Hand-over note after the visit

The customer runs food fairs with bouts between deliberately clumsy robots. They want a house fighter: a small table-top delta robot that points upward, has sausages for forearms and jabs with a hot dog. They take three a year and move them from fair to fair.

What the fair supplies:
- Cured snack sticks 14 mm thick and 165 mm long, 23 g each; hot dogs 23 x 150 mm, up to 60 g. None is eaten afterwards.
- A 5 V, 4 A adapter with a 5.5 x 2.1 mm barrel plug. Someone will plug in a 9 or 12 V one, which must do no harm.
- Commands over I2C on a three-way jumper lead, 2.54 mm pitch.

What it must do:
- Jab 100 mm upward in under a second, and feint 40 mm to any side at mid-height, with the head level throughout.
- Stand free on any table during its own moves. Nothing may be clamped or drilled.
- Keep its arms inside a 300 mm circle, because robots stand side by side. The driver's stop lies outside that circle.
- Make the 750 g weight class, with hot dog and without adapter.
- Survive the public: 100 N from a hand leaning on the middle of the base, a 50 N pinch across an elbow, 20 N straight down on the head.
- If the hot dog is lost in a bout, no point may meet a hand.
- Stewards change the hot dog between bouts without tools. Fat will drip on everything.

Money: they will pay about 250 euros each, so materials and bought parts should stay near 90.

Our side: we are a small laser-cutting and printing workshop. One person builds these with hand tools, and three a year will never pay for a mould.

# The design

**A level head on soft forearms**

The head must move up and sideways without tilting. Each of the three arms therefore carries two equal sausages side by side, and the three parallelograms hold the head level. I put 27 mm between the centre lines of a pair, at both ends.

The first choice is what moves the elbows. Three upright slides would do it, but a 100 mm jab in 0.7 s peaks at 2 x 0.1 / 0.7 = 0.29 m/s. On a screw of 8 mm lead that is over 2,000 rpm, and three rails, carriages and screws strain 90 euros. Three swinging arms need only a shaft each.

The sausage fixes the forearm. Of its 165 mm I leave 7.5 mm beyond the elbow pin and 11.5 mm beyond the wrist pin, tail included, so the pins are 146 mm apart. The shoulder axes lie 39 mm from the centre line and the wrist pins 25 mm. With shoulders running from -10 to +70 degrees, a 60 mm upper arm gives a stroke of only 82 mm. A 105 mm arm puts the elbow at 144 mm, and the sausage round it breaks the 150 mm radius. I choose 85 mm. The head's centre then runs from 159 to 284 mm above the table, a stroke of 125 mm, and the elbows stay within a radius of about 132 mm.

With the head's centre at 207 mm, a little below mid-stroke, a 50 mm feint in any direction keeps every shoulder between about 3 and 47 degrees. I let the controller go to 50 mm and no further, because the sausage must then give asin(50/146) = 20 degrees sideways. The controller takes places for the head, never shoulder angles, and refuses those outside the range.

**Joints that a steward can mend**

Ball joints would need a cap on each end of six sausages that vary in thickness. Instead one 2 mm bamboo pin crosses a three-pronged fork and both sausages. The pin turns in the prongs for pitch; the meat flexes for side swing. The gaps are 19.5 mm wide for a 14 mm stick, 2.75 mm a side when it stands straight. I estimate only 0.2 mm left at the full 50 mm feint. Yellow cloth tape round the outer prongs keeps the pin in.

Arms and head are printed in PLA, since nine arms and three heads a year pay for no mould. The arm is printed with its beam along the layers and its prongs upright. A 50 N pinch at the pin has a 17.5 mm lever to the section under the gap: 875 N mm. I make that section 6.5 mm deep, against 5 mm in the prong. With its rounded edges and the curve counted it sees about 27 MPa, roughly half of what PLA bears.

**What a shoulder has to hold**

Hot dog, head and the upper halves of six sausages come to about 144 g. Mid-stroke the head rises 105 mm per radian of shoulder, so each arm holds 0.144 x 9.81 x 0.105 / 3 = 0.05 N m. The lower sausage halves and the arm add about 0.02. Off centre one arm carries more: I estimate 0.13 N m at rest and 0.175 at the 3 m/s2 that I allow the controller.

Flat stepper motors of 42 mm frame weigh about 140 g each. Three would bring the robot to some 0.9 kg, over the weight class. Metal-geared bus servos at 30 euros or more would spend the whole parts budget. A standard plastic-geared hobby servo weighs 40 g and stalls at 0.54 N m; I take a third, 0.18, as its steady torque. That covers the estimate with almost nothing over. Bending the sausages in a feint comes on top, some 0.05 N m at 35 mm by my estimate. That makes 0.18 at rest, all of the steady torque, and 0.225 for moments on the move, less than half of stall. Holding a feint is still to be tested. The 0.7 s jab asks about 160 degrees a second mid-stroke, against 300.

The servo lies on its side and its own horn, let 1.5 mm into the arm, carries the load. There is no outer bearing: the arm's middle plane stands only 7.9 mm off the servo's bush, and a second bearing means another bracket and more money. Some side play is the price.

**An open base**

The servos sit on a 5 mm acrylic deck, 160 mm across flats. Each outer bracket ends 1.75 mm inside the edge. Three slots, 20 mm wide, let the arms dip. With 100 N at the centre, each third of the deck takes 33 N on a 57 mm lever to its posts. At the narrowest row of holes 29.5 mm of width is left, so the stress is 1,900 / 123 = 15 MPa. A 3 mm sheet would see 43 before the holes concentrate it, too near acrylic's limit. The 15 mm neck between the centre hole and each slot sees more: 33 x 67 / 1.73 / 62.5 = 20 MPa. In the thinnest sheet sold as 5 mm, 4.1 mm, that is 30, and the notches at most double it to 60, against some 70 for cast acrylic.

Six bought nylon standoffs, 40 mm long, join the deck to a lower ring cut from the same sheet. The controller hangs between them under the deck. Fat can still drip on it through the centre hole and the slots, so it needs varnish once it is soldered, with the headers masked; that isn't in the model yet. The ring's opening, 117 mm across flats, lets a hand reach its plugs. The printed servo brackets have pegs that set them in the deck and nuts pressed into pockets, so one person can screw them on from below.

The servo leads drop through a 20 mm centre hole; nothing runs along the arms. Spare lead is looped, and one loop stands about 130 mm above the table. The platform's underside comes down to 156 mm, which leaves that loop some 25 mm. Cable ties hold the power and command leads to two standoffs. The stop is a bought rocker in the power lead.

On the board, a resettable fuse and a reverse-polarity transistor guard the input. A zener holds the servo rail off from about 6.2 V up, and the logic regulator stands 16 V. A servo that draws over 0.7 A for a second counts as stalled and cuts the rail.

**A cup without a spike**

The hot dog stands in a cup, 23 mm in bore and 32 mm deep. Six ribs, 1.6 mm high, bite into it: they alone hold it, and they stop it from turning. A blunt screw up through the floor would give it a second hold. But even with its end 3.5 mm under the rim, a fingertip pushed into the empty cup could touch it, so the floor is plain. The hot dog pulls off and presses on by hand.

**Building it**

After the deck's edge tape and label come the servos, then board, plugs, standoffs, ring, feet and cable ties. I drive the servos to neutral, 30 degrees, before I push on the arms. Sausages with their elbow pins follow, then the head, the wrist pins and the tape, and the hot dog goes on last. To change a sausage, peel the tape at its elbow and its wrist and draw both pins.

**Against the note**

- Jab: met for travel, 125 mm. The 0.7 s is within the servo's speed; to be tested with meat.
- Feint: 50 mm by geometry, with no steady torque to spare by my estimate; to be tested for the torque that the meat asks and for rub at the prongs.
- Level head: missed by my estimate, and to be tested. Equal links hold it level by geometry, but soft meat under a drooping hot dog may let it lean by some 8 degrees. The two sausages of a pair must stand further apart than 27 mm, and the wrist pins further out than 25 mm, since neighbouring forks on the head have only 7 mm of print between their gaps. How far has to be worked out from the give of real meat, and wider forks cost weight, for which the servos have almost no torque left.
- Standing free: met. It tips at 0.6 x 9.81 x 0.067 = 0.39 N m, and its own moves and lean ask about 0.2. A sideways hit of some 1.6 N at 250 mm height knocks it over. A 3 mm steel ring as ballast adds 240 g and breaks the weight class, and the note asks it to stand only during its own moves, so I accept that.
- Circle: met, about 265 mm. Stop: met, its near edge about 175 mm from the centre as laid out.
- Weight: not shown. I estimate between 600 and 700 g, which may leave only 50 g in hand; to be weighed, and the lower ring cut narrower if it is over.
- Hand on the base and pinch: met by the sums above. A hand right beside a slot's outer end is to be tested.
- 20 N on the head: the print bears it easily, as 20 x 0.105 / 3 = 0.7 N m an arm puts only some 3 MPa in the beam. Mid-stroke the stalled servos hold only 3 x 0.54 / 0.105 = 15 N, the head's own weight included, so the head is pushed down. Whether gears and meat survive is to be tested; if the gears don't, they must be metal.
- Lost hot dog: met. A finger in the empty cup finds a flat floor and six blunt ribs, and no point. Whether the ribs alone keep the hot dog in through a jab has to be tested, and may cost a deeper cup. Tool-free change: met.
- Adapter and command plugs: met. The I2C firmware, with its reach limits and stall cut-off, is still to be written. Wrong adapter and fat: to be tested.
- Cost: not costed; the parts have to be priced against the 90 euros before release. Hobby servos, flat sheet, prints and skewers serve it.

There is no brake. With the power off, the head sinks until the sausages lie on the servos. By geometry its underside is then at about 141 mm, some 10 mm above the standing loop of lead.

The model that follows still has the 27 mm pairs, with their wrist pins still 25 mm from the centre line. They hold up its release, because the customer asked for a level head.

design.py (build123d, millimetres) builds the pieces and their assembly, and ends with product, the parts list, where each made piece names the folder of its shop programs. Its other words: bodies: what moves as one, the first standing still; joins: how the copies of a body hold; joints: a tree, each at 0 in the pose drawn; holds_by: the pair that keeps a setting, or hand, or load; flexible: thin and springy; loops: pins that close a linkage; cables: drawn only; order: each copy with the way it comes from, and how far; show: about six seconds of the product at work; flexes: a piece that bends as the hinge; in_place: wound, tied or threaded where it sits; yearly: how many are made in a year; spec: the ratings, loads, sizes and flows of such a product; drives: what moves each axis; tools: tool points with their payload. Part 1 of 2:

FILE: design.py
"""An upward-pointing delta robot with sausage forearms, which jabs with a hot dog."""
import math

from build123d import *


# ---- Fasteners
M3, M3_PITCH = 3, 0.5
M3_PRINTED = 3.4                      # clearance hole in printed pieces
M3_CUT = 3.6                          # clearance hole in the acrylic
CAP_D, CAP_H, CAP_KEY = 5.5, 3, 2.5   # ISO 4762
PAN_D, PAN_H = 5.6, 2.4               # ISO 7045
NUT_AF, NUT_H = 5.5, 2.4              # ISO 4032
WASHER_D, WASHER_BORE, WASHER_T = 7, 3.2, 0.5    # ISO 7089, and DIN 137 pressed flat
STANDOFF_AF = 5.5
DECK_SCREW_L, SPACER_SCREW_L, EAR_SCREW_L, BOARD_SCREW_L = 12, 10, 10, 6    # those with a nut pass it by 2 or more, enough for cast sheet of 5 +/-0.9 in its paper
TAPPING_D, TAPPING_L, TAPPING_HEAD_D, TAPPING_HEAD_H = 2.2, 9.5, 4.2, 1.8
HORN_SCREW_D, HORN_SCREW_L, HORN_SCREW_HEAD_D, HORN_SCREW_HEAD_H = 2.6, 12, 4.9, 2.2    # the servo's own kind of tapping screw, longer by the arm
HORN_WASHER_D, HORN_WASHER_BORE = 6, 2.7    # DIN 137 M2.5
TAPPING_POINT = 0.8                   # of a tapping screw's diameter

# ---- Base
LEGS = (150, 270, 30)                 # the ways in which the three arms point
SHEET_T = 5
DECK_AF, DECK_CORNER_R = 160, 2
RING_OPENING_AF, RING_CORNER_R = 117, 3
DECK_GAP = 40
CORNER_CIRCLE_R = 87
SLOT_W, SLOT_START, SLOT_CORNER_R = 20, 25, 3
LEAD_HOLE_D = 20
BOARD_CIRCLE_R = 21
ACCESS_D = 7                          # lets a key through the ring to each outer bracket screw
PAD_D, PAD_TIP_D, PAD_H, PAD_CIRCLE_R = 10, 8.4, 5, 77    # stick-on rubber feet, which keep the lower screw heads off the table
RING_Z = PAD_H
DECK_Z = RING_Z + SHEET_T + DECK_GAP
DECK_TOP = DECK_Z + SHEET_T

# ---- Servo: standard size, ear holes on 49.5 x 10, 25-tooth spline
SERVO_L, SERVO_W, SERVO_UP, SERVO_DOWN = 40.4, 20, 10, 26.7
SERVO_AXIS = 10.1                     # output's axis from the nearer end
SERVO_MID = SERVO_AXIS - SERVO_L / 2
SERVO_FLOOR, SERVO_SLOPE = 6, (6, 2)  # the bottom shell; the lid's bevel over the motor
EARS_L, EARS_W, EAR_T, EAR_HOLE = 54.5, 18.5, 2.5, 4.4
EAR_PITCH, EAR_ACROSS = 49.5, 10
COLLAR_D, COLLAR_H, GEAR_COVER_D = 13, 1.6, 10
SPLINE_D, SPLINE_ROOT, SPLINE_TEETH, SPLINE_H, SPLINE_SUNK = 5.9, 5.4, 25, 3.8, 6
SPLINE_PILOT, SPLINE_PILOT_L = 2, 8   # the moulded output's plain hole, in which the horn screw forms its thread
SPLINE_TOP = SERVO_UP + COLLAR_H + SPLINE_H
GROMMET_L, GROMMET_W, GROMMET_T = 5, 7, 4.5
GROMMET_Z = 4 - SERVO_DOWN
HORN_HUB_D, HORN_TIP_D, HORN_REACH, HORN_T, HORN_WEB = 10, 6, 17, 3, 1.6
HORN_HOLES, HORN_PILOT, HORN_BORE = (11, 14, HORN_REACH), 1.7, 2.8
EAR_Y = 19.5                          # the ears' underside from the arm's plane
HORN_Y = EAR_Y - SPLINE_TOP - HORN_WEB

# ---- Servo bracket
BRACKET_W, BRACKET_T, BRACKET_FOOT, BRACKET_FILLET = 8.8, 4.5, 18, 4
FOOT_HOLE = 12.5                      # from the face that bears on the ear
NUT_POCKET_AF = NUT_AF + 0.2          # the flats only keep the nut from turning
NUT_RIB_W, NUT_RIB_H = 0.9, 0.15      # the nut is pressed in on four crush ribs, and stays while its screw starts
PEG_W, PEG_H, PEG_CORNER_R = 5, 3, 1  # a square peg under the foot sets the bracket in the deck
PEG_AT = ((PEG_W - BRACKET_W) / 2, PEG_W / 2)    # flush with the side that lies on the printer's bed
PEG_PLAY = (0.5, 0.2)                 # along the servo, and along its shaft
EAR_SCREW_Z = (SERVO_W + EAR_ACROSS) / 2

# ---- Linkage
SHOULDER_R, SHOULDER_Z = 39, DECK_TOP + SERVO_W / 2
ELBOW_X, ELBOW_Z = 82, 22             # elbow pin in the arm: 85 from the shoulder
LINK_L = 146                          # between the pins
WRIST_R = 25
PAIR = 27                             # between the two links of a parallelogram
SHOULDER_RANGE = (-10, 70)            # of the line from shoulder to elbow, above level; the servo's neutral is its middle
SIDE_REACH = 50                       # the controller keeps the platform so near to the centre line
STICK_SWING = math.degrees(math.asin(SIDE_REACH / LINK_L))    # 20 degrees: the most that the meat has to give sideways
ELBOW_PITCH, WRIST_PITCH = [-20, 87], [-40, 18]
POSE = (19, 0, 185)                   # the platform's centre; it is level, as equal links hold it
BRACKET_XS = [SHOULDER_R - SERVO_MID + side * EAR_PITCH / 2 for side in (-1, 1)]

# ---- The three-pronged fork, alike at elbow and wrist
FORK_T, GAP_W, PRONG_W = 6.5, 19.5, 5    # the gap and the rounded prongs clear a stick at its full swing
PRONG_R, BED_CHAMFER = 1.5, 1.2       # the prongs' edges; those that face the printer's bed are chamfered
MID_PRONG_W = PAIR - GAP_W
FORK_W = PAIR + GAP_W + 2 * PRONG_W
PIN_D, PIN_HOLE = 2, 2.4              # the holes are drilled to size after printing
EDGE, LEAD_IN = 0.5, 0.4              # chamfers on printed edges and at the mouths of holes and pockets

# ---- Upper arm
ARM_T, HUB_R, BEAM_EDGE_R = 8, 13, 1.5
ARM_WAIST, ARM_NECK, ARM_GUSSET_Z = (45, 5.3), (70, 7.5), 14
ARM_GAP_Z, ARM_TIP_Z = 17.5, 25.5     # centre of the fork's round gaps; its prongs' tips
ARM_BELLY = 1.5                       # the fork is so much thicker under its gaps than in its prongs, to bear a hand's pinch
ARM_FLARE = 5
POCKET_PLAY, TAPPING_HOLE, TAPPING_SUNK = 0.25, 2.4, TAPPING_HEAD_H
HORN_SCREW_HOLE, HORN_SCREW_SUNK = 3, 3    # sunk so far, the horn screw goes 6.4 into the output

# ---- Platform
PLATFORM_GAP_X, PLATFORM_PRONG_X, PLATFORM_MID_PRONG_X = 23, 31, 33
CUP_D, CUP_BORE, CUP_H, CUP_FACETS = 28, 23, 32, 20
CUP_RIBS, RIB_W, RIB_H, RIB_SUNK, RIB_RAMP = 6, 1.6, 1.6, 2, 6    # ribs in the bore bite into the hot dog, hold it and keep its aim

# ---- Meat
STICK_D, STICK_BOW = 14, 2.5          # the sticks are a little curved, all laid the same way
STICK_HEEL, STICK_NOSE = 7.5, 10      # beyond the elbow pin and the wrist pin
MEAT_GRIP, DIMPLE_D = 0.2, 5          # pierced meat closes so tightly on pin and rib
STICK_CREASES, CREASE_W, CREASE_DEPTH = 9, 0.4, 0.8
TWIST_D, TWIST_L = 2.4, 1.5           # the tail of twisted casing on a stick's nose
DOG_D, DOG_END_R, DOG_END_L = 22.8, 9, 10
DOG_CREASES, DOG_CREASE_R, DOG_CREASE_ARC = 7, 0.7, 75    # they start in a dimple at its tip and run out over the rounded end
DOG_DIMPLE_R, DOG_DIMPLE_DEPTH = 3, 1.8
DOG_RING_DEPTH, DOG_RING_AT = 0.6, 7.5    # a crease right round the end, so far from the tip
DOG_UPRIGHT = 31
DOG_BENDS = ((20, 33), (135, 41))     # radius and angle of its droop
DOG_HEADING = -55

# ---- Tape
TAPE_T = 0.25
WRAP_L = 6
STRIPE_W = 13
STRIPE = ((-13, 1, 6.5), (-5, 1, 12), (16, -1, 8), (35, -1, -6), (47, 1, -4), (58, 1, 6), (62, -1, 7))    # x, side, z at each edge of the beam that it passes
LABEL_L, LABEL_W, LABEL_AT, LABEL_TURN = 54, 25, (-39, -51), -42

# ---- Controller, hung under the top deck with its parts downward
BOARD_AF, BOARD_T, BOARD_CORNER_R, BOARD_SPACER_L = 60, 1.6, 3, 10
BOARD_POSTS = (60, 180, 300)
BOARD_Z = DECK_Z - BOARD_SPACER_L
TAIL = 3.4                            # of a header's pins, below the board's top
MATED, CONTACT_GRIP = 0.55, 0.04      # share of a plug's height that the pins enter; how tightly its contacts close on them
# contacts, pitch, pin, hole in the board
SERVO_PINS = (3, 2.54, 0.64, 1.19)    # Molex KK 254
POWER_PINS = (2, 3.96, 1.14, 1.7)     # JST VH
COMMAND_PINS = (3, 2.5, 0.64, 0.95)   # JST XH
# Each header is drawn as its footprint lies, with pin 1 at -x: the KK's wall at -y, the VH's wall and the XH's slots at +y
# length, width, height of the header's base and of the plug on it; their middles from the row of pins, along y
SERVO_BASE, SERVO_PLUG = (7.6, 5.8, 3.2), (7.6, 2.6, 14)
POWER_BASE, POWER_PLUG, POWER_OFF = (7.9, 6.8, 3.2), (7.9, 6.6, 13), -1.4
COMMAND_BASE, COMMAND_PLUG, COMMAND_OFF = (9.9, 5.8, 2), (8.1, 4, 7.7), -0.5
# length, thickness, height of a header's wall, and its middle from the row of pins
SERVO_WALL, SERVO_WALL_Y = (5.1, 1.4, 11.2), -2.2
POWER_WALL, POWER_WALL_Y = (5.5, 1.7, 10.7), 2.85
SHROUD_H, PLUG_PLAY = 5, 0.1
KEY_PITCH, KEY_SLOT_W, KEY_W, KEY_H = 5, 1.5, 1.2, 0.8    # two ribs on the command plug run in two slots of its shroud
# x, y, turn on the board
SERVO_HEADERS = ((22, 9, 90), (22, 0, 90), (22, -9, 90))
POWER_HEADER, COMMAND_HEADER = (-7, -21, 0), (-7, 22, 0)

# ---- Leads
WIRE_D, POWER_WIRE_D = 1.3, 1.8
TIE_POSTS = (60, 240)                                            # the standoffs to which the command lead and the power lead are tied
TIE_Z, TIE_W, TIE_T, TIE_ROOM = 28, 2.5, 1, 1.6
TIED_POWER, TIED_COMMAND = 3.7, 3.8                              # the leads' middles from the standoff's axis, where the tie presses them on it
INLET_D, INLET_L, INLET_AT = 11, 36, (-35, -170)
LEAD_END_AT, LEAD_END_TURN = (-17, 147), 133

# ---- Stop switch: a rocker in the power lead. It lies on the driver's side, clear of the elbows and the hot dog
SWITCH_AT = (-95, -170)
SWITCH_L, SWITCH_W, SWITCH_H, SWITCH_END_W, SWITCH_END_H = 60, 23, 18, 12, 11
ENTRY_W, ENTRY_H, ENTRY_L = 6.4, 3.4, 9    # for a flat twin cord, up to its clamp
ROCKER_L, ROCKER_W, ROCKER_TILT, ROCKER_PIN_D, ROCKER_Z = 16, 9, 8, 2, 14.8

SIDES = (-1, 1)
UP = (Align.CENTER, Align.CENTER, Align.MIN)
DOWN = (Align.CENTER, Align.CENTER, Align.MAX)


def polar(r, angle):
    return r * math.cos(math.radians(angle)), r * math.sin(math.radians(angle))


def turned(angle, x, y, z=0):
    """A point or way of the leg at that angle, in the robot's frame."""
    return Vector(x, y, z).rotate(Axis.Z, angle)


def hexagon(across_flats, corner_r=0):
    with BuildSketch(mode=Mode.PRIVATE) as outline:
        RegularPolygon(across_flats / 2, 6, major_radius=False)
        if corner_r:
            fillet(outline.vertices(), corner_r)
    return outline.sketch


# ---------------------------------------------------------------- base

CORNERS = [polar(CORNER_CIRCLE_R, 60 * k) for k in range(6)]
FOOT_HOLES = [[tuple(turned(leg, x, EAR_Y + FOOT_HOLE))[:2] for leg in LEGS] for x in BRACKET_XS]    # inner, outer
POSTS = [polar(BOARD_CIRCLE_R, angle) for angle in BOARD_POSTS]


def make_top_deck():
    with BuildPart() as deck:
        with BuildSketch():
            add(hexagon(DECK_AF, DECK_CORNER_R))
            with PolarLocations(SLOT_START + DECK_AF / 2, 3, start_angle=LEGS[0]):    # the arms dip into these slots
                RectangleRounded(DECK_AF, SLOT_W, SLOT_CORNER_R, mode=Mode.SUBTRACT)
            Circle(LEAD_HOLE_D / 2, mode=Mode.SUBTRACT)
            with PolarLocations(BOARD_CIRCLE_R, 6):
                Circle(M3_CUT / 2, mode=Mode.SUBTRACT)
            with Locations(*CORNERS, *FOOT_HOLES[0], *FOOT_HOLES[1]):
                Circle(M3_CUT / 2, mode=Mode.SUBTRACT)
            with PolarLocations(0, 3, start_angle=LEGS[0]), Locations(*[(x + PEG_AT[0], EAR_Y + PEG_AT[1]) for x in BRACKET_XS]):    # for the brackets' pegs
                RectangleRounded(PEG_W + PEG_PLAY[0], PEG_W + PEG_PLAY[1], PEG_CORNER_R, mode=Mode.SUBTRACT)
        extrude(amount=SHEET_T)
    return deck.part


def make_lower_ring():
    with BuildPart() as ring:
        with BuildSketch():
            add(hexagon(DECK_AF, DECK_CORNER_R))
            add(hexagon(RING_OPENING_AF, RING_CORNER_R), mode=Mode.SUBTRACT)
            with Locations(*CORNERS):
                Circle(M3_CUT / 2, mode=Mode.SUBTRACT)
            with Locations(*FOOT_HOLES[1]):
                Circle(ACCESS_D / 2, mode=Mode.SUBTRACT)
        extrude(amount=SHEET_T)
    return ring.part


def nut_ribs():
    """On the four flats of a nut's pocket that stand slanted on the printer; its mouth is z = 0, and each rib runs out in a ramp under it."""
    wall, crest = NUT_POCKET_AF / 2 + NUT_RIB_H, NUT_POCKET_AF / 2 - NUT_RIB_H
    with BuildPart(mode=Mode.PRIVATE) as rib:
        with BuildSketch(Plane.XZ):
            Polygon((crest, -NUT_H), (wall, -NUT_H), (wall, -LEAD_IN), (crest, -2 * LEAD_IN), align=None)
        extrude(amount=NUT_RIB_W / 2, both=True)
    with BuildPart(mode=Mode.PRIVATE) as ribs:
        for side in SIDES:
            with PolarLocations(0, 2, start_angle=30 * side):
                add(rib.part)
    return ribs.part


def make_servo_bracket():
    """An angle: the face y = 0 bears on the servo's ear, z = 0 on the deck."""
    with BuildPart() as bracket:
        with BuildSketch(Plane.YZ) as side:
            Polygon((0, 0), (BRACKET_FOOT, 0), (BRACKET_FOOT, BRACKET_T), (BRACKET_T, BRACKET_T), (BRACKET_T, SERVO_W), (0, SERVO_W), align=None)
            fillet(side.vertices().sort_by_distance((BRACKET_T, BRACKET_T, 0))[0], BRACKET_FILLET)
            fillet(side.vertices().group_by(Axis.Y)[-1], 2 * EDGE)
        extrude(amount=BRACKET_W / 2, both=True)
        for seat in (Plane((0, BRACKET_T, EAR_SCREW_Z), x_dir=(0, 0, 1), z_dir=(0, 1, 0)), Plane((0, FOOT_HOLE, BRACKET_T), x_dir=(0, 1, 0), z_dir=(0, 0, 1))):
            with BuildSketch(seat):
                add(hexagon(NUT_POCKET_AF))
            extrude(amount=-NUT_H, mode=Mode.SUBTRACT)
            chamfer(bracket.edges(Select.LAST).filter_by(lambda e: abs(seat.to_local_coords(e.center()).Z) < 0.01 and (e.center() - seat.origin).length < NUT_AF), LEAD_IN)
            with Locations(seat):
                Hole(M3_PRINTED / 2, BRACKET_T)
                add(nut_ribs())
        with BuildSketch(), Locations(PEG_AT):
            Rectangle(PEG_W, PEG_W)
            chamfer(vertices(), PEG_CORNER_R / 2)
        extrude(amount=-PEG_H)
        chamfer(bracket.faces().sort_by(Axis.Z)[0].edges(), LEAD_IN)
    return bracket.part


def make_rubber_foot():
    with BuildPart() as foot:
        Cone(PAD_TIP_D / 2, PAD_D / 2, PAD_H, align=DOWN)
    return foot.part


# ---------------------------------------------------------------- servo

def spline(play=0):
    with BuildSketch(mode=Mode.PRIVATE) as teeth:
        Polygon(*[polar((SPLINE_ROOT if k % 2 else SPLINE_D) / 2 + play, 180 * k / SPLINE_TEETH) for k in range(2 * SPLINE_TEETH)], align=None)
    return teeth.sketch


def horn_outline(play=0):
    """The horn's one arm, along +x."""
    hub, tip = HORN_HUB_D / 2 + play, HORN_TIP_D / 2 + play
    lean = math.degrees(math.acos((hub - tip) / HORN_REACH))
    (x0, y0), (x1, y1) = polar(hub, lean), polar(tip, lean)
    with BuildSketch(mode=Mode.PRIVATE) as outline:
        with BuildLine():
            ThreePointArc((x0, y0), (-hub, 0), (x0, -y0))
            Line((x0, -y0), (HORN_REACH + x1, -y1))
            ThreePointArc((HORN_REACH + x1, -y1), (HORN_REACH + tip, 0), (HORN_REACH + x1, y1))
            Line((HORN_REACH + x1, y1), (x0, y0))
        make_face()
    return outline.sketch


def make_servo_case():
    """Three shells round the motor, four spur stages, potentiometer and driver. The ears' underside is z = 0, the output's axis z."""
    far = SERVO_AXIS - SERVO_L
    with BuildPart() as case:
        with BuildSketch(Plane.XZ):
            Polygon((far, -SERVO_DOWN), (SERVO_AXIS, -SERVO_DOWN), (SERVO_AXIS, SERVO_UP), (far + SERVO_SLOPE[0], SERVO_UP), (far, SERVO_UP - SERVO_SLOPE[1]), align=None)
        extrude(amount=SERVO_W / 2, both=True)
        fillet(case.edges(), 1)
        for seam in (-0.6, SERVO_FLOOR - SERVO_DOWN):
            with BuildSketch(Plane.XY.offset(seam)), Locations((SERVO_MID, 0)):
                Rectangle(SERVO_L + 1, SERVO_W + 1)
                RectangleRounded(SERVO_L - 0.6, SERVO_W - 0.6, 1, mode=Mode.SUBTRACT)
            extrude(amount=0.3, mode=Mode.SUBTRACT)
        with BuildSketch(), Locations((SERVO_MID, 0)):    # ears
            RectangleRounded(EARS_L, EARS_W, 1.5)
            with GridLocations(EAR_PITCH, EAR_ACROSS, 2, 2):
                Circle(EAR_HOLE / 2, mode=Mode.SUBTRACT)
        extrude(amount=EAR_T)
        with BuildSketch(Plane.XZ), Locations((SERVO_MID, EAR_T)):    # a rib on each ear
            Trapezoid(EARS_L - 2, 2, 20, align=(Align.CENTER, Align.MIN))
        extrude(amount=0.75, both=True)
        with Locations((0, 0, SERVO_UP)):
            Cylinder(COLLAR_D / 2, COLLAR_H, align=UP)
        with Locations((-COLLAR_D / 2 - 1.5, 0, SERVO_UP)):
            Cylinder(GEAR_COVER_D / 2, COLLAR_H, align=UP)
        with Locations((0, 0, SERVO_UP + COLLAR_H)):    # the output's bush
            Hole(SPLINE_D / 2 + 0.05, SPLINE_SUNK)
        with Locations((SERVO_MID, 0, -SERVO_DOWN)), GridLocations(SERVO_L - 4, SERVO_W - 4, 2, 2):    # the four case screws, sunk in the corners
            Cylinder(2.4, 2, align=UP, mode=Mode.SUBTRACT)
            with Locations((0, 0, 0.6)):
                Cylinder(1.7, 1.4, align=UP)
                Box(2.2, 0.5, 0.7, align=UP, mode=Mode.SUBTRACT)
                Box(0.5, 2.2, 0.7, align=UP, mode=Mode.SUBTRACT)
        with BuildSketch(Plane.YZ.offset(SERVO_AXIS)), Locations((0, GROMMET_Z)):    # the lead's grommet
            RectangleRounded(GROMMET_W, GROMMET_T, 1)
        extrude(amount=GROMMET_L, taper=5)
    return case.part


def make_servo_output():
    """The splined shaft of the last gear, moulded in one with it."""
    with BuildPart() as output:
        with Locations((0, 0, SERVO_UP + COLLAR_H - SPLINE_SUNK)):
            Cylinder(SPLINE_D / 2, SPLINE_SUNK + 0.3, align=UP)
        with BuildSketch(Plane.XY.offset(SPLINE_TOP)):
            add(spline())
        extrude(amount=-SPLINE_H)
        with Locations((0, 0, SPLINE_TOP)):
            Hole(SPLINE_PILOT / 2, SPLINE_PILOT_L)
    return output.part


def make_servo_horn():
    top = SPLINE_TOP + HORN_WEB
    with BuildPart() as horn:
        with BuildSketch(Plane.XY.offset(top)):
            add(horn_outline())
            with Locations(*[(x, 0) for x in HORN_HOLES]):
                Circle(HORN_PILOT / 2, mode=Mode.SUBTRACT)
        extrude(amount=-HORN_T)
        with Locations((0, 0, top)):
            Cylinder(HORN_HUB_D / 2 - 0.5, HORN_WEB + SPLINE_H - 0.5, align=DOWN)
            Hole(HORN_BORE / 2)
        with BuildSketch(Plane.XY.offset(SPLINE_TOP)):
            add(spline(0.01))
        extrude(amount=-SPLINE_H, mode=Mode.SUBTRACT)
    return horn.part


# ---------------------------------------------------------------- arm and platform

def fork(root, gap_x, prong_x, mid_prong_x, belly=0):
    """Three prongs along +x round two gaps, whose round ends have their centres at gap_x."""
    with BuildSketch(mode=Mode.PRIVATE) as outline:
        back_x = gap_x - belly
        with Locations((back_x, PAIR / 2), (back_x, -PAIR / 2)):
            Circle(GAP_W / 2 + PRONG_W)
        with Locations((back_x, 0)):
            Rectangle(FORK_W, FORK_W, align=(Align.MIN, Align.CENTER), mode=Mode.SUBTRACT)
            Rectangle(prong_x - back_x, FORK_W, align=(Align.MIN, Align.CENTER))
            Rectangle(mid_prong_x - back_x, MID_PRONG_W, align=(Align.MIN, Align.CENTER))
            Rectangle(back_x - root, PAIR, align=(Align.MAX, Align.CENTER))
        with Locations((gap_x + FORK_W / 2, PAIR / 2), (gap_x + FORK_W / 2, -PAIR / 2)):
            SlotCenterToCenter(FORK_W, GAP_W, mode=Mode.SUBTRACT)
        tips = outline.vertices().filter_by(lambda v: v.X > prong_x - 0.1)
        fillet(tips.filter_by(lambda v: abs(v.Y) < PAIR / 2), 0.45 * MID_PRONG_W)
        fillet(outline.vertices().filter_by(lambda v: v.X > prong_x - 0.1 and abs(v.Y) > PAIR / 2), 0.4 * PRONG_W)
    return outline.sketch


def pin_hole():
    """Along y through the three prongs, with a lead-in on the +y side of each."""
    with BuildPart(mode=Mode.PRIVATE) as hole:
        Cylinder(PIN_HOLE / 2, FORK_W, rotation=(90, 0, 0))
        with Locations(*[Plane.XZ.offset(-y) for y in (FORK_W / 2, MID_PRONG_W / 2, PRONG_W - FORK_W / 2)]):
            Cone(PIN_HOLE / 2 + LEAD_IN, PIN_HOLE / 2, LEAD_IN, align=UP)
    return hole.part


FORK_X = ELBOW_X - FORK_T / 2
FORK_ROOT = ARM_GAP_Z - GAP_W / 2 - PRONG_W - ARM_BELLY


def beam_outline():
    """The arm from the side: a round hub that tapers out and sweeps up into the fork's middle prong."""
    top, bottom = polar(HUB_R, 75), polar(HUB_R, -80)
    with BuildSketch(mode=Mode.PRIVATE) as outline:
        with BuildLine():
            ThreePointArc(top, (-HUB_R, 0), bottom)
            Polyline(bottom, (FORK_X, FORK_ROOT), (ELBOW_X, FORK_ROOT), (ELBOW_X, ARM_GUSSET_Z), (FORK_X, ARM_GUSSET_Z), ARM_NECK)
            ThreePointArc(ARM_NECK, ARM_WAIST, top)
        make_face()
    return outline.sketch


def beam(skin=0):
    """The beam with its long edges rounded; with a skin, the outside of the tape on it."""
    with BuildPart(mode=Mode.PRIVATE) as body:
        with BuildSketch(Plane.XZ):
            add(beam_outline())
            if skin:
                offset(amount=skin, kind=Kind.INTERSECTION)
        extrude(amount=ARM_T / 2 + skin, both=True)
        fillet(body.faces().filter_by(Axis.Y).edges().filter_by(lambda e: e.center().X < FORK_X - 1), BEAM_EDGE_R + skin)
    return body.part


def make_upper_arm():
    """The shoulder's axis is y, the servo at +y; the beam runs along +x and the fork points up."""
    with BuildPart() as arm:
        with BuildSketch(Plane((FORK_X + FORK_T, 0, 0), x_dir=(0, 0, 1), z_dir=(-1, 0, 0))):
            add(fork(FORK_ROOT, ARM_GAP_Z, ARM_TIP_Z, ARM_TIP_Z, ARM_BELLY))
        extrude(amount=FORK_T)
        fillet(arm.faces().filter_by(Axis.X).edges(), PRONG_R)
        add(beam())
        with BuildSketch(Plane.XY.offset(FORK_ROOT)):    # the beam flares into the fork
            with Locations((ELBOW_X, 0)):
                Rectangle(ARM_FLARE + FORK_T / 2, ARM_T + 2 * ARM_FLARE, align=(Align.MAX, Align.CENTER))
            with Locations(*[(FORK_X - ARM_FLARE, side * (ARM_T / 2 + ARM_FLARE)) for side in SIDES]):
                Circle(ARM_FLARE, mode=Mode.SUBTRACT)
        extrude(amount=PRONG_W)
        with BuildSketch(Plane.XZ.offset(-HORN_Y)):    # pocket for the horn
            add(horn_outline(POCKET_PLAY))
        extrude(amount=-ARM_T, mode=Mode.SUBTRACT)
        chamfer(arm.faces().filter_by(Axis.Y).sort_by_distance((-HUB_R, ARM_T, 0))[0].inner_wires()[0].edges(), LEAD_IN)
        with Locations(Plane.XZ.offset(ARM_T / 2)):
            CounterSinkHole(HORN_WASHER_D / 2 + POCKET_PLAY, HORN_WASHER_D / 2 + POCKET_PLAY + LEAD_IN, HORN_SCREW_SUNK, 90)
            Hole(HORN_SCREW_HOLE / 2, ARM_T)
            with Locations((HORN_REACH, 0)):
                CounterBoreHole(TAPPING_HOLE / 2, TAPPING_HEAD_D / 2 + 0.2, TAPPING_SUNK, ARM_T)
        with Locations((ELBOW_X, 0, ELBOW_Z)):
            add(pin_hole(), mode=Mode.SUBTRACT)
    return arm.part


def cup_ribs(width, height):
    """Upright on the cup's floor, z = 0; each runs out in a ramp under the rim, which leads the hot dog in."""
    wall, top = CUP_BORE / 2 + EDGE, CUP_H - RIB_SUNK
    with BuildPart(mode=Mode.PRIVATE) as rib:
        with BuildSketch(Plane.XZ):
            Polygon((CUP_BORE / 2 - height, 0), (wall, 0), (wall, top), (CUP_BORE / 2 - height, top - RIB_RAMP), align=None)
        extrude(amount=width / 2, both=True)
    with BuildPart(mode=Mode.PRIVATE) as ribs:
        with PolarLocations(0, CUP_RIBS):
            add(rib.part)
    return ribs.part


def make_platform():
    """Three forks round a cup; the wrist pins lie in z = 0."""
    with BuildPart() as platform:
        with BuildSketch() as plate:
            with PolarLocations(0, 3, start_angle=LEGS[0]):
                add(fork(CUP_D / 4, PLATFORM_GAP_X, PLATFORM_PRONG_X, PLATFORM_MID_PRONG_X))
            RegularPolygon(PLATFORM_GAP_X, 3, rotation=LEGS[0] + 60)
            fillet([plate.vertices().sort_by_distance(turned(leg + 60, FORK_W / 2, 0))[0] for leg in LEGS], 2)
        extrude(amount=FORK_T / 2, both=True)
        fillet(platform.faces().sort_by(Axis.Z)[-1].edges(), PRONG_R)
        chamfer(platform.faces().sort_by(Axis.Z)[0].edges(), BED_CHAMFER)
        with BuildSketch():    # the cup is faceted outside
            RegularPolygon(CUP_D / 2, CUP_FACETS)
            Circle(CUP_BORE / 2, mode=Mode.SUBTRACT)
        extrude(amount=FORK_T / 2 + CUP_H)
        chamfer(platform.edges().filter_by(GeomType.CIRCLE).group_by(Axis.Z)[-1], EDGE)
        with Locations(Location((0, 0, FORK_T / 2), DOG_HEADING)):
            add(cup_ribs(RIB_W, RIB_H))
        with PolarLocations(WRIST_R, 3, start_angle=LEGS[0]):
            add(pin_hole(), mode=Mode.SUBTRACT)
    return platform.part


def make_joint_pin():
    with BuildPart() as pin:
        Cylinder(PIN_D / 2, FORK_W, rotation=(90, 0, 0))
    return pin.part


# ---------------------------------------------------------------- meat

def pucker():
    """The creases where the hot dog's casing was twisted shut. Its end begins at z = 0."""
    flat_r = DOG_D / 2 - DOG_END_R
    with BuildPart(mode=Mode.PRIVATE) as crease:
        with BuildSketch(Plane.YZ.offset(flat_r)), Locations((0, DOG_END_L)):
            Circle(DOG_CREASE_R)
        revolve(axis=Axis((flat_r, 0, DOG_END_L - DOG_END_R - 1.5 * DOG_CREASE_R), (0, 1, 0)), revolution_arc=DOG_CREASE_ARC)
    with BuildPart(mode=Mode.PRIVATE) as creases:
        with PolarLocations(0, DOG_CREASES, start_angle=90 / DOG_CREASES):
            add(crease.part)
        with Locations((0, 0, DOG_END_L - DOG_DIMPLE_DEPTH)):
            Sphere(DOG_DIMPLE_R, align=UP)
    return creases.part


def make_sausage_link():
    """A cured snack stick, pierced along y at z = 0 for the elbow and at LINK_L for the wrist."""
    r = STICK_D / 2
    bend_r = LINK_L ** 2 / (8 * STICK_BOW) + STICK_BOW / 2
    lean = math.degrees(math.asin(LINK_L / (2 * bend_r)))
    heel = Plane.XY.rotated((180 + lean, 0, 0))
    nose = Plane(Location((0, 0, LINK_L), (-lean, 0, 0)))
    with BuildPart() as stick:
        with BuildSketch(heel):
            Circle(r)
        revolve(axis=Axis((0, bend_r - STICK_BOW, LINK_L / 2), (-1, 0, 0)), revolution_arc=2 * lean)
        for end, length in ((heel, STICK_HEEL), (nose, STICK_NOSE)):
            with BuildSketch(Plane(end.origin, x_dir=end.x_dir, z_dir=-end.y_dir)):
                Ellipse(r, length)
                Rectangle(r, length, align=Align.MIN, mode=Mode.INTERSECT)
            revolve(axis=Axis(end.origin, end.z_dir))
        for k in range(STICK_CREASES):    # the casing is twisted shut at the nose
            across = nose.x_dir.rotate(Axis((0, 0, 0), nose.z_dir), 360 * (k + 0.25) / STICK_CREASES)
            with BuildSketch(Plane(nose.origin, x_dir=across, z_dir=across.cross(nose.z_dir))):
                with Locations((0.6 * TWIST_D, STICK_NOSE / 3)):
                    Rectangle(r, STICK_NOSE, align=Align.MIN)
                Ellipse(r + CREASE_DEPTH, STICK_NOSE - CREASE_DEPTH, mode=Mode.SUBTRACT)
            extrude(amount=CREASE_W / 2, both=True, mode=Mode.SUBTRACT)
        with Locations(nose.offset(STICK_NOSE)):
            Cone(TWIST_D / 2, TWIST_D / 4, 2 * TWIST_L)
        with Locations(*[Location((0, 0, z), (90 * side, 0, 0)) for z in (0, LINK_L) for side in SIDES]), Locations((0, 0, r + 0.3)):    # the meat grips each pin and dimples round it
            CounterSinkHole((PIN_D - MEAT_GRIP) / 2, DIMPLE_D / 2, STICK_D, 110)
    return stick.part


def dog_spine():
    """Centre and angle of each bend of the hot dog, in its own xz plane, and the plane where its end begins."""
    at, bends = Plane.XY.offset(DOG_UPRIGHT), []
    for radius, angle in DOG_BENDS:
        hinge = Axis(at.origin + at.x_dir * radius, (0, 1, 0))
        bends.append((at, hinge, angle))
        at = Plane(hinge.position + (at.origin - hinge.position).rotate(Axis.Y, angle), x_dir=at.x_dir.rotate(Axis.Y, angle), z_dir=at.z_dir.rotate(Axis.Y, angle))
    return bends, at


def make_hot_dog():
    """It stands on z = 0 and droops toward +x above the cup."""
    bends, end = dog_spine()
    with BuildPart() as dog:
        Cylinder(DOG_D / 2, DOG_UPRIGHT, align=UP)
        for at, hinge, angle in bends:
            with BuildSketch(at):
                Circle(DOG_D / 2)
            revolve(axis=hinge, revolution_arc=angle)
        with Locations(end):
            Cylinder(DOG_D / 2, DOG_END_L, align=UP)
        fillet(dog.faces().filter_by(GeomType.PLANE).edges(), DOG_END_R)
        with BuildSketch(Plane(end.origin, x_dir=end.x_dir, z_dir=-end.y_dir)), Locations((DOG_D / 2, DOG_END_L - DOG_RING_AT)):
            RegularPolygon(DOG_RING_DEPTH, 4)
        revolve(axis=Axis(end.origin, end.z_dir), mode=Mode.SUBTRACT)
        with Locations(end):
            add(pucker(), mode=Mode.SUBTRACT)
        add(cup_ribs(RIB_W - MEAT_GRIP, RIB_H - MEAT_GRIP), mode=Mode.SUBTRACT)    # where the ribs have gone in
    return dog.part


# ---------------------------------------------------------------- tape

def make_tip_wrap():
    """Round an outer prong that lies along x; it shuts the pin's hole at +y."""
    with BuildPart() as wrap:
        with BuildSketch(Plane.YZ):
            RectangleRounded(PRONG_W + 2 * TAPE_T, FORK_T + 2 * TAPE_T, PRONG_R + TAPE_T)
            RectangleRounded(PRONG_W, FORK_T, PRONG_R, mode=Mode.SUBTRACT)
        extrude(amount=WRAP_L / 2, both=True)
        with Locations(Plane.XZ):
            Cylinder(PIN_HOLE / 2, PRONG_W, align=UP, mode=Mode.SUBTRACT)
    return wrap.part


def make_arm_stripe():
    """A strip wound one and a half times round the beam."""
    half = ARM_T / 2 + TAPE_T
    with BuildPart() as stripe:
        for (x0, side0, z0), (x1, side1, z1) in zip(STRIPE, STRIPE[1:]):
            if side0 == side1:    # along a flank
                with BuildSketch(Plane.XZ.offset(-side0 * ARM_T / 2)):
                    Polygon((x0, z0), (x0 + STRIPE_W, z0), (x1 + STRIPE_W, z1), (x1, z1), align=None)
                extrude(amount=BEAM_EDGE_R / 2, both=True)
            else:    # over the back or under the belly
                with BuildSketch(Plane.XY.offset(math.copysign(HUB_R, z0))):
                    Polygon((x0, side0 * half), (x0 + STRIPE_W, side0 * half), (x1 + STRIPE_W, side1 * half), (x1, side1 * half), align=None)
                extrude(amount=HUB_R - min(abs(z0), abs(z1)) + 1, both=True)
        add(beam(TAPE_T), mode=Mode.INTERSECT)
        add(beam(), mode=Mode.SUBTRACT)
    return stripe.part


def make_edge_tape():
    """Round two corners of the top deck's edge, from one slot to the next."""
    reach = DECK_AF
    with BuildPart() as tape:
        with BuildSketch():
            add(hexagon(DECK_AF + 2 * TAPE_T, DECK_CORNER_R + TAPE_T))
            add(hexagon(DECK_AF, DECK_CORNER_R), mode=Mode.SUBTRACT)
            Polygon((0, 0), polar(2 * reach, LEGS[0]), polar(2 * reach, LEGS[1]), align=None, mode=Mode.INTERSECT)
            with PolarLocations(DECK_AF / 2, 3, start_angle=LEGS[0]):
                Rectangle(SLOT_W, SLOT_W, mode=Mode.SUBTRACT)
        extrude(amount=SHEET_T)
    return tape.part


def make_name_label():
    with BuildPart() as label:
        Box(LABEL_L, LABEL_W, TAPE_T, align=UP)
    return label.part


# ---------------------------------------------------------------- controller and connectors

def contacts(pins):
    count, pitch = pins[:2]
    return [((k - (count - 1) / 2) * pitch, 0) for k in range(count)]


def on_board(x, y, turn):
    return Location((x, y, BOARD_T), turn)


HEADERS = [*[(at, SERVO_PINS) for at in SERVO_HEADERS], (POWER_HEADER, POWER_PINS), (COMMAND_HEADER, COMMAND_PINS)]


def make_controller_board():
    with BuildPart() as board:
        with BuildSketch():
            add(hexagon(BOARD_AF, BOARD_CORNER_R))
            with Locations(*POSTS):
                Circle(WASHER_BORE / 2, mode=Mode.SUBTRACT)
            for (x, y, turn), pins in HEADERS:
                with Locations(Location((x, y, 0), turn)), Locations(*contacts(pins)):
                    Circle(pins[3] / 2, mode=Mode.SUBTRACT)
        extrude(amount=BOARD_T)
    return board.part


def header_base(pins, base, off=0):
    """It stands on the board's top, z = 0, with its pins in a row along x."""
    with BuildPart(mode=Mode.PRIVATE) as socket:
        with Locations((0, off)):
            Box(*base, align=UP)
        with Locations(*contacts(pins)):
            Box(pins[2], pins[2], base[2], align=UP, mode=Mode.SUBTRACT)
    return socket.part


def header_pin(pins, base, plug):
    with BuildPart() as pin:
        with Locations((0, 0, -TAIL)):
            Box(pins[2], pins[2], TAIL + base[2] + MATED * plug[2], align=UP)
    return pin.part


def housing(pins, size, off=0, keyed=False):
    """A crimp plug that stands on z = 0, with contact 1 at -x; its wires leave at the top."""
    with BuildPart() as plug:
        with Locations((0, off)):
            Box(*size, align=UP)
        if keyed:
            with Locations((0, off + (size[1] + KEY_H) / 2)), GridLocations(KEY_PITCH, 0, 2, 1):
                Box(KEY_W, KEY_H, size[2], align=UP)
        with Locations(*contacts(pins)):
            Box(pins[2] - CONTACT_GRIP, pins[2] - CONTACT_GRIP, size[2], align=UP, mode=Mode.SUBTRACT)
            with Locations((0, 0, MATED * size[2])):    # each wire's cavity, down to its crimp
                Box(0.75 * pins[1], 0.75 * pins[1], size[2], align=UP, mode=Mode.SUBTRACT)
    return plug.part


def make_servo_header():
    """A servo's plug has no key, but its 5 V is in the middle, so that reversing it does no harm."""
    with BuildPart() as socket:
        add(header_base(SERVO_PINS, SERVO_BASE))
        with Locations((0, SERVO_WALL_Y)):
            Box(*SERVO_WALL, align=UP)
    return socket.part


def make_power_header():
    """The plug's body lies to one side of its contacts: turned round, it lands on the wall."""
    with BuildPart() as socket:
        add(header_base(POWER_PINS, POWER_BASE, POWER_OFF))
        with Locations((0, POWER_WALL_Y)):
            Box(*POWER_WALL, align=UP)
    return socket.part


def make_command_header():
    """Its shroud takes the plug one way only."""
    with BuildPart() as socket:
        add(header_base(COMMAND_PINS, COMMAND_BASE, COMMAND_OFF))
        with BuildSketch(Plane.XY.offset(COMMAND_BASE[2])), Locations((0, COMMAND_OFF)):
            Rectangle(*COMMAND_BASE[:2])
            Rectangle(COMMAND_PLUG[0] + PLUG_PLAY, COMMAND_PLUG[1] + PLUG_PLAY, mode=Mode.SUBTRACT)
            with GridLocations(KEY_PITCH, 0, 2, 1):
                Rectangle(KEY_SLOT_W, COMMAND_BASE[1], align=(Align.CENTER, Align.MIN), mode=Mode.SUBTRACT)
        extrude(amount=SHROUD_H)
    return socket.part


def make_servo_header_pin():
    return header_pin(SERVO_PINS, SERVO_BASE, SERVO_PLUG)


def make_power_header_pin():
    return header_pin(POWER_PINS, POWER_BASE, POWER_PLUG)


def make_command_header_pin():
    return header_pin(COMMAND_PINS, COMMAND_BASE, COMMAND_PLUG)


def make_servo_plug():
    return housing(SERVO_PINS, SERVO_PLUG)


def make_power_plug():
    return housing(POWER_PINS, POWER_PLUG, POWER_OFF)


def make_command_plug():
    return housing(COMMAND_PINS, COMMAND_PLUG, COMMAND_OFF, keyed=True)


def make_command_lead_end():
    return housing(SERVO_PINS, SERVO_PLUG)


def make_power_inlet():
    """In-line socket for a 5.5 x 2.1 barrel plug; the lead leaves at z = 0."""
    with BuildPart() as inlet:
        Cone(INLET_D / 4, INLET_D / 2, INLET_L / 3, align=UP)
        with Locations((0, 0, INLET_L)):
            Cylinder(INLET_D / 2, 2 * INLET_L / 3, align=DOWN)
            Hole(5.6 / 2, 10)
            Cylinder(2 / 2, 10, align=DOWN)
    return inlet.part


def switch_shell():
    """The stop switch's two shells as one. It lies on z = 0, and the cord runs through it along x."""
    with BuildPart(mode=Mode.PRIVATE) as shell:
        with BuildSketch() as plan:
            Rectangle(0.5 * SWITCH_L, SWITCH_W)
            Rectangle(SWITCH_L, SWITCH_END_W)
            make_hull()
            fillet(plan.vertices().filter_by(lambda v: abs(v.X) < 0.4 * SWITCH_L), 0.2 * SWITCH_L)
        extrude(amount=SWITCH_H)
        with BuildSketch(Plane.XZ):
            with Locations((0, SWITCH_H / 2)):
                Rectangle(0.6 * SWITCH_L, SWITCH_H)
                Rectangle(SWITCH_L, SWITCH_END_H)
            make_hull()
        extrude(amount=SWITCH_W, both=True, mode=Mode.INTERSECT)
        fillet(shell.edges(), 2.5)
        for side in SIDES:
            with BuildSketch(Plane((side * SWITCH_L / 2, 0, SWITCH_H / 2), (0, 1, 0), (-side, 0, 0))):
                RectangleRounded(ENTRY_W, ENTRY_H, 0.49 * ENTRY_H)
            extrude(amount=ENTRY_L, mode=Mode.SUBTRACT)
    return shell.part


def make_stop_switch_base():
    with BuildPart() as base:
        add(switch_shell())
        split(bisect_by=Plane.XY.offset(SWITCH_H / 2), keep=Keep.BOTTOM)
        with GridLocations(0.46 * SWITCH_L, 0, 2, 1):    # the sunk screws that hold the cover
            Cylinder(2.8, 4, mode=Mode.SUBTRACT)
            Box(4, 0.8, 6, mode=Mode.SUBTRACT)
    return base.part


def make_stop_switch_cover():
    with BuildPart() as cover:
        add(switch_shell())
        split(bisect_by=Plane.XY.offset(SWITCH_H / 2), keep=Keep.TOP)
        with Locations((0, 0, SWITCH_H)):
            Box(ROCKER_L + 0.5, ROCKER_W + 0.4, SWITCH_H - 1, mode=Mode.SUBTRACT)
        with Locations((0, 0, ROCKER_Z)):
            Cylinder(ROCKER_PIN_D / 2 + 0.05, ROCKER_W + 2.4, rotation=(90, 0, 0), mode=Mode.SUBTRACT)
    return cover.part


def make_stop_switch_rocker():
    """Switched on."""
    r = ROCKER_L / 2
    with BuildPart() as rocker:
        with BuildSketch(Plane.XZ), Locations(Location((0, ROCKER_Z, 0), ROCKER_TILT)):
            Circle(r)
            Polygon((-r, -1.5), (r, -1.5), (r, 0.58 * r), (0, 0.46 * r), (-r, 0.58 * r), align=None, mode=Mode.INTERSECT)
        extrude(amount=ROCKER_W / 2, both=True)
        with Locations((0, 0, ROCKER_Z)):
            Cylinder(ROCKER_PIN_D / 2, ROCKER_W + 2, rotation=(90, 0, 0))
    return rocker.part


def make_cable_tie():
    """Round a standoff at the origin and the leads beside it, toward -x."""
    inside = STANDOFF_AF / math.cos(math.radians(30)) - 0.3    # its ratchet pulls it tight on the corners and on the leads
    with BuildPart() as tie:
        with BuildSketch(), Locations((-TIE_ROOM / 2, 0)):
            SlotCenterToCenter(TIE_ROOM, inside + 2 * TIE_T)
            SlotCenterToCenter(TIE_ROOM, inside, mode=Mode.SUBTRACT)
        extrude(amount=TIE_W / 2, both=True)
        with Locations((-TIE_ROOM / 2, inside / 2, 0)):
            Box(5, 3.6, 4.7, align=(Align.CENTER, Align.MIN, Align.CENTER))
    return tie.part


# ---------------------------------------------------------------- standard parts

def cap_screw(length):
    with BuildPart() as screw:
        Cylinder(CAP_D / 2, CAP_H, align=UP)
        chamfer(screw.edges().sort_by(Axis.Z)[-1], 0.3)
        with BuildSketch(Plane.XY.offset(CAP_H)):
            add(hexagon(CAP_KEY))
        extrude(amount=-1.6, mode=Mode.SUBTRACT)
        Cylinder(M3 / 2, length, align=DOWN)
        chamfer(screw.edges().sort_by(Axis.Z)[0], 0.35)
    return screw.part


def pan_screw(length, d=M3, head_d=PAN_D, head_h=PAN_H, point=0.35):
    with BuildPart() as screw:
        Cylinder(head_d / 2, head_h, align=UP)
        fillet(screw.edges().sort_by(Axis.Z)[-1], head_h / 2)
        with Locations((0, 0, head_h)), PolarLocations(0, 2, angular_range=180):
            Box(d, d / 4, head_h / 2, align=DOWN, mode=Mode.SUBTRACT)
        Cylinder(d / 2, length - point, align=DOWN)
        with Locations((0, 0, -length)):
            Cone(max(d / 2 - point, 0.2), d / 2, point, align=UP)
    return screw.part


def standoff(length, depth, turn=0):
    with BuildPart() as post:
        Cylinder(0.59 * STANDOFF_AF, length, align=UP)
        chamfer(post.edges().filter_by(GeomType.CIRCLE), 0.08 * STANDOFF_AF)    # its ends cut the hexagon's corners
        with BuildSketch():
            RegularPolygon(STANDOFF_AF / 2, 6, major_radius=False, rotation=turn)
        extrude(amount=length, mode=Mode.INTERSECT)
        with Locations((0, 0, 0), (0, 0, length - depth)):
            Cylinder(M3 / 2, depth, align=UP, mode=Mode.SUBTRACT)
    return post.part


def make_deck_screw():
    return cap_screw(DECK_SCREW_L)


def make_short_deck_screw():
    return cap_screw(SPACER_SCREW_L)


def make_ear_screw():
    return pan_screw(EAR_SCREW_L)


def make_horn_screw():
    return pan_screw(HORN_SCREW_L, HORN_SCREW_D, HORN_SCREW_HEAD_D, HORN_SCREW_HEAD_H, TAPPING_POINT * HORN_SCREW_D)


def make_board_screw():
    return pan_screw(BOARD_SCREW_L)


def make_horn_tip_screw():
    return pan_screw(TAPPING_L, TAPPING_D, TAPPING_HEAD_D, TAPPING_HEAD_H, TAPPING_POINT * TAPPING_D)


def make_deck_standoff():
    return standoff(DECK_GAP, 8)


def make_board_spacer():
    return standoff(BOARD_SPACER_L, BOARD_SPACER_L / 2, turn=30)


def make_nut():
    with BuildPart() as nut:
        with BuildSketch():
            add(hexagon(NUT_AF))
            Circle(M3 / 2, mode=Mode.SUBTRACT)
        extrude(amount=NUT_H)
    return nut.part


def flat_ring(d, bore):
    with BuildPart() as washer:
        Cylinder(d / 2, WASHER_T, align=UP)
        Hole(bore / 2)
    return washer.part


def make_washer():
    return flat_ring(WASHER_D, WASHER_BORE)


def make_wave_washer():
    """Pressed flat. It locks its screw and follows the plastic as that settles"""
    return flat_ring(WASHER_D, WASHER_BORE)


def make_horn_washer():
    """A smaller wave washer, pressed flat"""
    return flat_ring(HORN_WASHER_D, HORN_WASHER_BORE)


# ---------------------------------------------------------------- where everything stands

ARM_L, ARM_CRANK = math.hypot(ELBOW_X, ELBOW_Z), math.degrees(math.atan2(ELBOW_Z, ELBOW_X))
FLIP = Rot(180, 0, 0)


def shoulder_angle(leg, centre):
    """The line from shoulder to elbow, above level, that brings the platform to that centre."""
    local = turned(-leg, *centre)
    out, up = local.X + WRIST_R - SHOULDER_R, local.Z - SHOULDER_Z
    span = math.hypot(out, up)
    return math.degrees(math.atan2(up, out) - math.acos((span ** 2 + ARM_L ** 2 + local.Y ** 2 - LINK_L ** 2) / (2 * span * ARM_L)))


def facing(origin, x_dir, z_dir):
    return Plane(origin, x_dir=x_dir, z_dir=z_dir).location


def spot(place, *point):
    return (place * Pos(*point)).position


ANGLES = [shoulder_angle(leg, POSE) for leg in LEGS]

ARMS = [Rot(0, 0, leg) * Pos(SHOULDER_R, 0, SHOULDER_Z) * Rot(0, ARM_CRANK - angle, 0) for leg, angle in zip(LEGS, ANGLES)]
SERVOS = [Rot(0, 0, leg) * facing((SHOULDER_R, EAR_Y, SHOULDER_Z), (-1, 0, 0), (0, -1, 0)) for leg in LEGS]
OUTPUTS = [arm * facing((0, EAR_Y, 0), (1, 0, 0), (0, -1, 0)) for arm in ARMS]
BRACKETS = [Rot(0, 0, leg) * Pos(x, EAR_Y, DECK_TOP) for leg in LEGS for x in BRACKET_XS]
ELBOWS = [arm * Pos(ELBOW_X, 0, ELBOW_Z) for arm in ARMS]
WRISTS = [Pos(*POSE) * Rot(0, 0, leg) * Pos(WRIST_R, 0, 0) for leg in LEGS]
ACROSS = [turned(leg, 0, 1) for leg in LEGS]
ALONG = [(wrist.position - elbow.position).normalized() for elbow, wrist in zip(ELBOWS, WRISTS)]
LEANS = [math.degrees(math.asin(along.dot(across))) for across, along in zip(ACROSS, ALONG)]
SQUARE = [across.cross(along).normalized() for across, along in zip(ACROSS, ALONG)]
LINKS = [facing(spot(elbow, 0, side * PAIR / 2, 0), across.cross(along), along) for elbow, across, along in zip(ELBOWS, ACROSS, ALONG) for side in SIDES]
PRONGS = [pin * Rot(90 - 90 * side, 0, 0) * Pos(0, (FORK_W - PRONG_W) / 2, 0) for pin in [*[elbow * Rot(0, 90, 0) for elbow in ELBOWS], *WRISTS] for side in SIDES]
BOARD = Pos(0, 0, BOARD_Z) * FLIP
SERVO_PLUGS = [BOARD * on_board(*at) * Pos(0, 0, SERVO_BASE[2]) for at in SERVO_HEADERS]
POWER_PLUG_AT = BOARD * on_board(*POWER_HEADER) * Pos(0, 0, POWER_BASE[2])
COMMAND_PLUG_AT = BOARD * on_board(*COMMAND_HEADER) * Pos(0, 0, COMMAND_BASE[2])
TIES = [Rot(0, 0, post) * Pos(CORNER_CIRCLE_R, 0, TIE_Z) for post in TIE_POSTS]
SWITCH = Pos(*SWITCH_AT)
INLET = facing((*INLET_AT, INLET_D / 2), (0, 1, 0), (1, 0, 0))
LEAD_END = Pos(*LEAD_END_AT, SERVO_PLUG[1] / 2) * Rot(0, 0, LEAD_END_TURN) * facing((SERVO_PLUG[2], 0, 0), (0, 1, 0), (-1, 0, 0))
# seats of the screws that have a washer: a plain one on the nylon standoffs, else a wave washer
DECK_SEATS = [*[Pos(x, y, DECK_TOP) for x, y in CORNERS], *[Pos(x, y, RING_Z) * FLIP for x, y in CORNERS]]
FOOT_SEATS = [bracket * Pos(0, FOOT_HOLE, -SHEET_T) * FLIP for bracket in BRACKETS]
SPACER_SEATS = [Pos(x, y, DECK_TOP) for x, y in POSTS]
EAR_SEATS = [bracket * facing((0, -EAR_T, EAR_SCREW_Z), (1, 0, 0), (0, -1, 0)) for bracket in BRACKETS]
HORN_SEATS = [arm * facing((0, HORN_SCREW_SUNK - ARM_T / 2, 0), (1, 0, 0), (0, -1, 0)) for arm in ARMS]
BOARD_SEATS = [Pos(x, y, BOARD_Z - BOARD_T) * FLIP for x, y in POSTS]
ON_WASHER = Pos(0, 0, WASHER_T)

if __name__ == "__main__":
    deck_screw, short_deck_screw, ear_screw, horn_screw, horn_tip_screw, board_screw = make_deck_screw(), make_short_deck_screw(), make_ear_screw(), make_horn_screw(), make_horn_tip_screw(), make_board_screw()
    washer, wave_washer, horn_washer, nut, deck_standoff, board_spacer = make_washer(), make_wave_washer(), make_horn_washer(), make_nut(), make_deck_standoff(), make_board_spacer()
    servo_case, servo_output, servo_horn, servo_bracket = make_servo_case(), make_servo_output(), make_servo_horn(), make_servo_bracket()
    upper_arm, sausage_link, joint_pin = make_upper_arm(), make_sausage_link(), make_joint_pin()
    tip_wrap, arm_stripe, edge_tape = make_tip_wrap(), make_arm_stripe(), make_edge_tape()
    servo_header, servo_plug, cable_tie, rubber_foot = make_servo_header(), make_servo_plug(), make_cable_tie(), make_rubber_foot()
    servo_header_pin, power_header_pin, command_header_pin = make_servo_header_pin(), make_power_header_pin(), make_command_header_pin()
    assembly = Compound(children=[
        Pos(0, 0, DECK_Z) * make_top_deck(),  # Top deck-1
        Pos(0, 0, RING_Z) * make_lower_ring(),  # Lower ring-1
        *[Pos(*polar(PAD_CIRCLE_R, 60 * k), RING_Z) * rubber_foot for k in range(6)],  # Rubber foot
        *[Pos(x, y, RING_Z + SHEET_T) * deck_standoff for x, y in CORNERS],  # Deck standoff
        *[seat * washer for seat in DECK_SEATS],  # Washer
        *[seat * wave_washer for seat in FOOT_SEATS + SPACER_SEATS + EAR_SEATS + BOARD_SEATS],  # Wave washer
        *[seat * ON_WASHER * deck_screw for seat in DECK_SEATS + FOOT_SEATS],  # Deck screw
        *[seat * ON_WASHER * short_deck_screw for seat in SPACER_SEATS],  # Short deck screw
        *[Pos(0, 0, DECK_Z) * Rot(0, 0, 120 * k) * edge_tape for k in range(3)],  # Edge tape
        Pos(*LABEL_AT, DECK_TOP) * Rot(0, 0, LABEL_TURN) * make_name_label(),  # Name label-1
        *[place * servo_case for place in SERVOS],  # Servo case
        *[place * servo_output for place in OUTPUTS],  # Servo output
        *[place * servo_horn for place in OUTPUTS],  # Servo horn
        *[place * servo_bracket for place in BRACKETS],  # Servo bracket
        *[seat * ON_WASHER * ear_screw for seat in EAR_SEATS],  # Ear screw
        *[place * facing((0, BRACKET_T - NUT_H, EAR_SCREW_Z), (0, 0, 1), (0, 1, 0)) * nut for place in BRACKETS],  # Nut
        *[place * facing((0, FOOT_HOLE, BRACKET_T - NUT_H), (0, 1, 0), (0, 0, 1)) * nut for place in BRACKETS],  # Nut
        *[place * upper_arm for place in ARMS],  # Upper arm
        *[place * arm_stripe for place in ARMS],  # Arm stripe
        *[seat * horn_washer for seat in HORN_SEATS],  # Horn washer
        *[seat * ON_WASHER * horn_screw for seat in HORN_SEATS],  # Horn screw
        *[place * facing((HORN_REACH, TAPPING_SUNK - ARM_T / 2, 0), (1, 0, 0), (0, -1, 0)) * horn_tip_screw for place in ARMS],  # Horn tip screw
        *[place * sausage_link for place in LINKS],  # Sausage link
        *[place * joint_pin for place in ELBOWS + WRISTS],  # Joint pin
        *[place * tip_wrap for place in PRONGS],  # Tip wrap
        Pos(*POSE) * make_platform(),  # Platform-1
        Pos(*POSE) * Pos(0, 0, FORK_T / 2) * Rot(0, 0, DOG_HEADING) * make_hot_dog(),  # Hot dog-1
        *[Pos(x, y, BOARD_Z) * board_spacer for x, y in POSTS],  # Board spacer
        BOARD * make_controller_board(),  # Controller board-1
        *[seat * ON_WASHER * board_screw for seat in BOARD_SEATS],  # Board screw
        *[BOARD * on_board(*at) * servo_header for at in SERVO_HEADERS],  # Servo header
        BOARD * on_board(*POWER_HEADER) * make_power_header(),  # Power header-1
        BOARD * on_board(*COMMAND_HEADER) * make_command_header(),  # Command header-1
        *[BOARD * on_board(*at) * Pos(x, y) * servo_header_pin for at in SERVO_HEADERS for x, y in contacts(SERVO_PINS)],  # Servo header pin
        *[BOARD * on_board(*POWER_HEADER) * Pos(x, y) * power_header_pin for x, y in contacts(POWER_PINS)],  # Power header pin
        *[BOARD * on_board(*COMMAND_HEADER) * Pos(x, y) * command_header_pin for x, y in contacts(COMMAND_PINS)],  # Command header pin
        *[place * servo_plug for place in SERVO_PLUGS],  # Servo plug
        POWER_PLUG_AT * make_power_plug(),  # Power plug-1
        COMMAND_PLUG_AT * make_command_plug(),  # Command plug-1
        *[place * cable_tie for place in TIES],  # Cable tie
        SWITCH * make_stop_switch_base(),  # Stop switch base-1
        SWITCH * make_stop_switch_cover(),  # Stop switch cover-1
        SWITCH * make_stop_switch_rocker(),  # Stop switch rocker-1
        INLET * make_power_inlet(),  # Power inlet-1
        LEAD_END * make_command_lead_end(),  # Command lead end-1
    ])


# ---------------------------------------------------------------- leads

def lead_end(place, point, out, across, held=0):
    """A lead's points in a part, which holds it straight for a length, the way it leaves, and the way from its first wire to its last."""
    at = spot(place, *point)
    out, across = [spot(place, *(Vector(point) + Vector(way))) - at for way in (out, across)]
    return [at, at + out * held] if held else [at], out, across


def flat_lead(start, way, end, colours, d, pitches):
    """The wires of a flat lead side by side along its way; it twists evenly to meet its far end."""
    points = [start[0][-1], *map(Vector, way), end[0][-1]]
    headings = [start[1], *[((b - a).normalized() + (c - b).normalized()).normalized() for a, b, c in zip(points, points[1:], points[2:])], -end[1]]
    sides = [start[2]]
    for before, heading in zip(headings, headings[1:]):
        sides.append(sides[-1] - (before + heading) * (sides[-1].dot(heading) / (1 + before.dot(heading))))
    twist = math.degrees(math.atan2(sides[-1].cross(end[2]).dot(headings[-1]), sides[-1].dot(end[2])))
    spacing = [pitches[0], *[d] * len(way), pitches[1]]
    sides = [side.rotate(Axis((0, 0, 0), heading), twist * k / (len(points) - 1)) * spacing[k] for k, (side, heading) in enumerate(zip(sides, headings))]
    stations = [*[(point, headings[0], sides[0]) for point in start[0][:-1]], *zip(points, headings, sides), *[(point, headings[-1], sides[-1]) for point in end[0][:-1]]]
    return [{"d": d, "finish": colour, "through": [["base", point + side * (n - (len(colours) - 1) / 2), heading] for point, heading, side in stations]} for n, colour in enumerate(colours)]


def plug_end(place, size):
    return lead_end(place, (0, 0, MATED * size[2]), (0, 0, 1), (1, 0, 0), size[2] * (1 - MATED))


def switch_end(side):
    return lead_end(SWITCH, (side * (SWITCH_L / 2 - ENTRY_L), 0, SWITCH_H / 2), (side, 0, 0), (0, 1, 0), ENTRY_L)
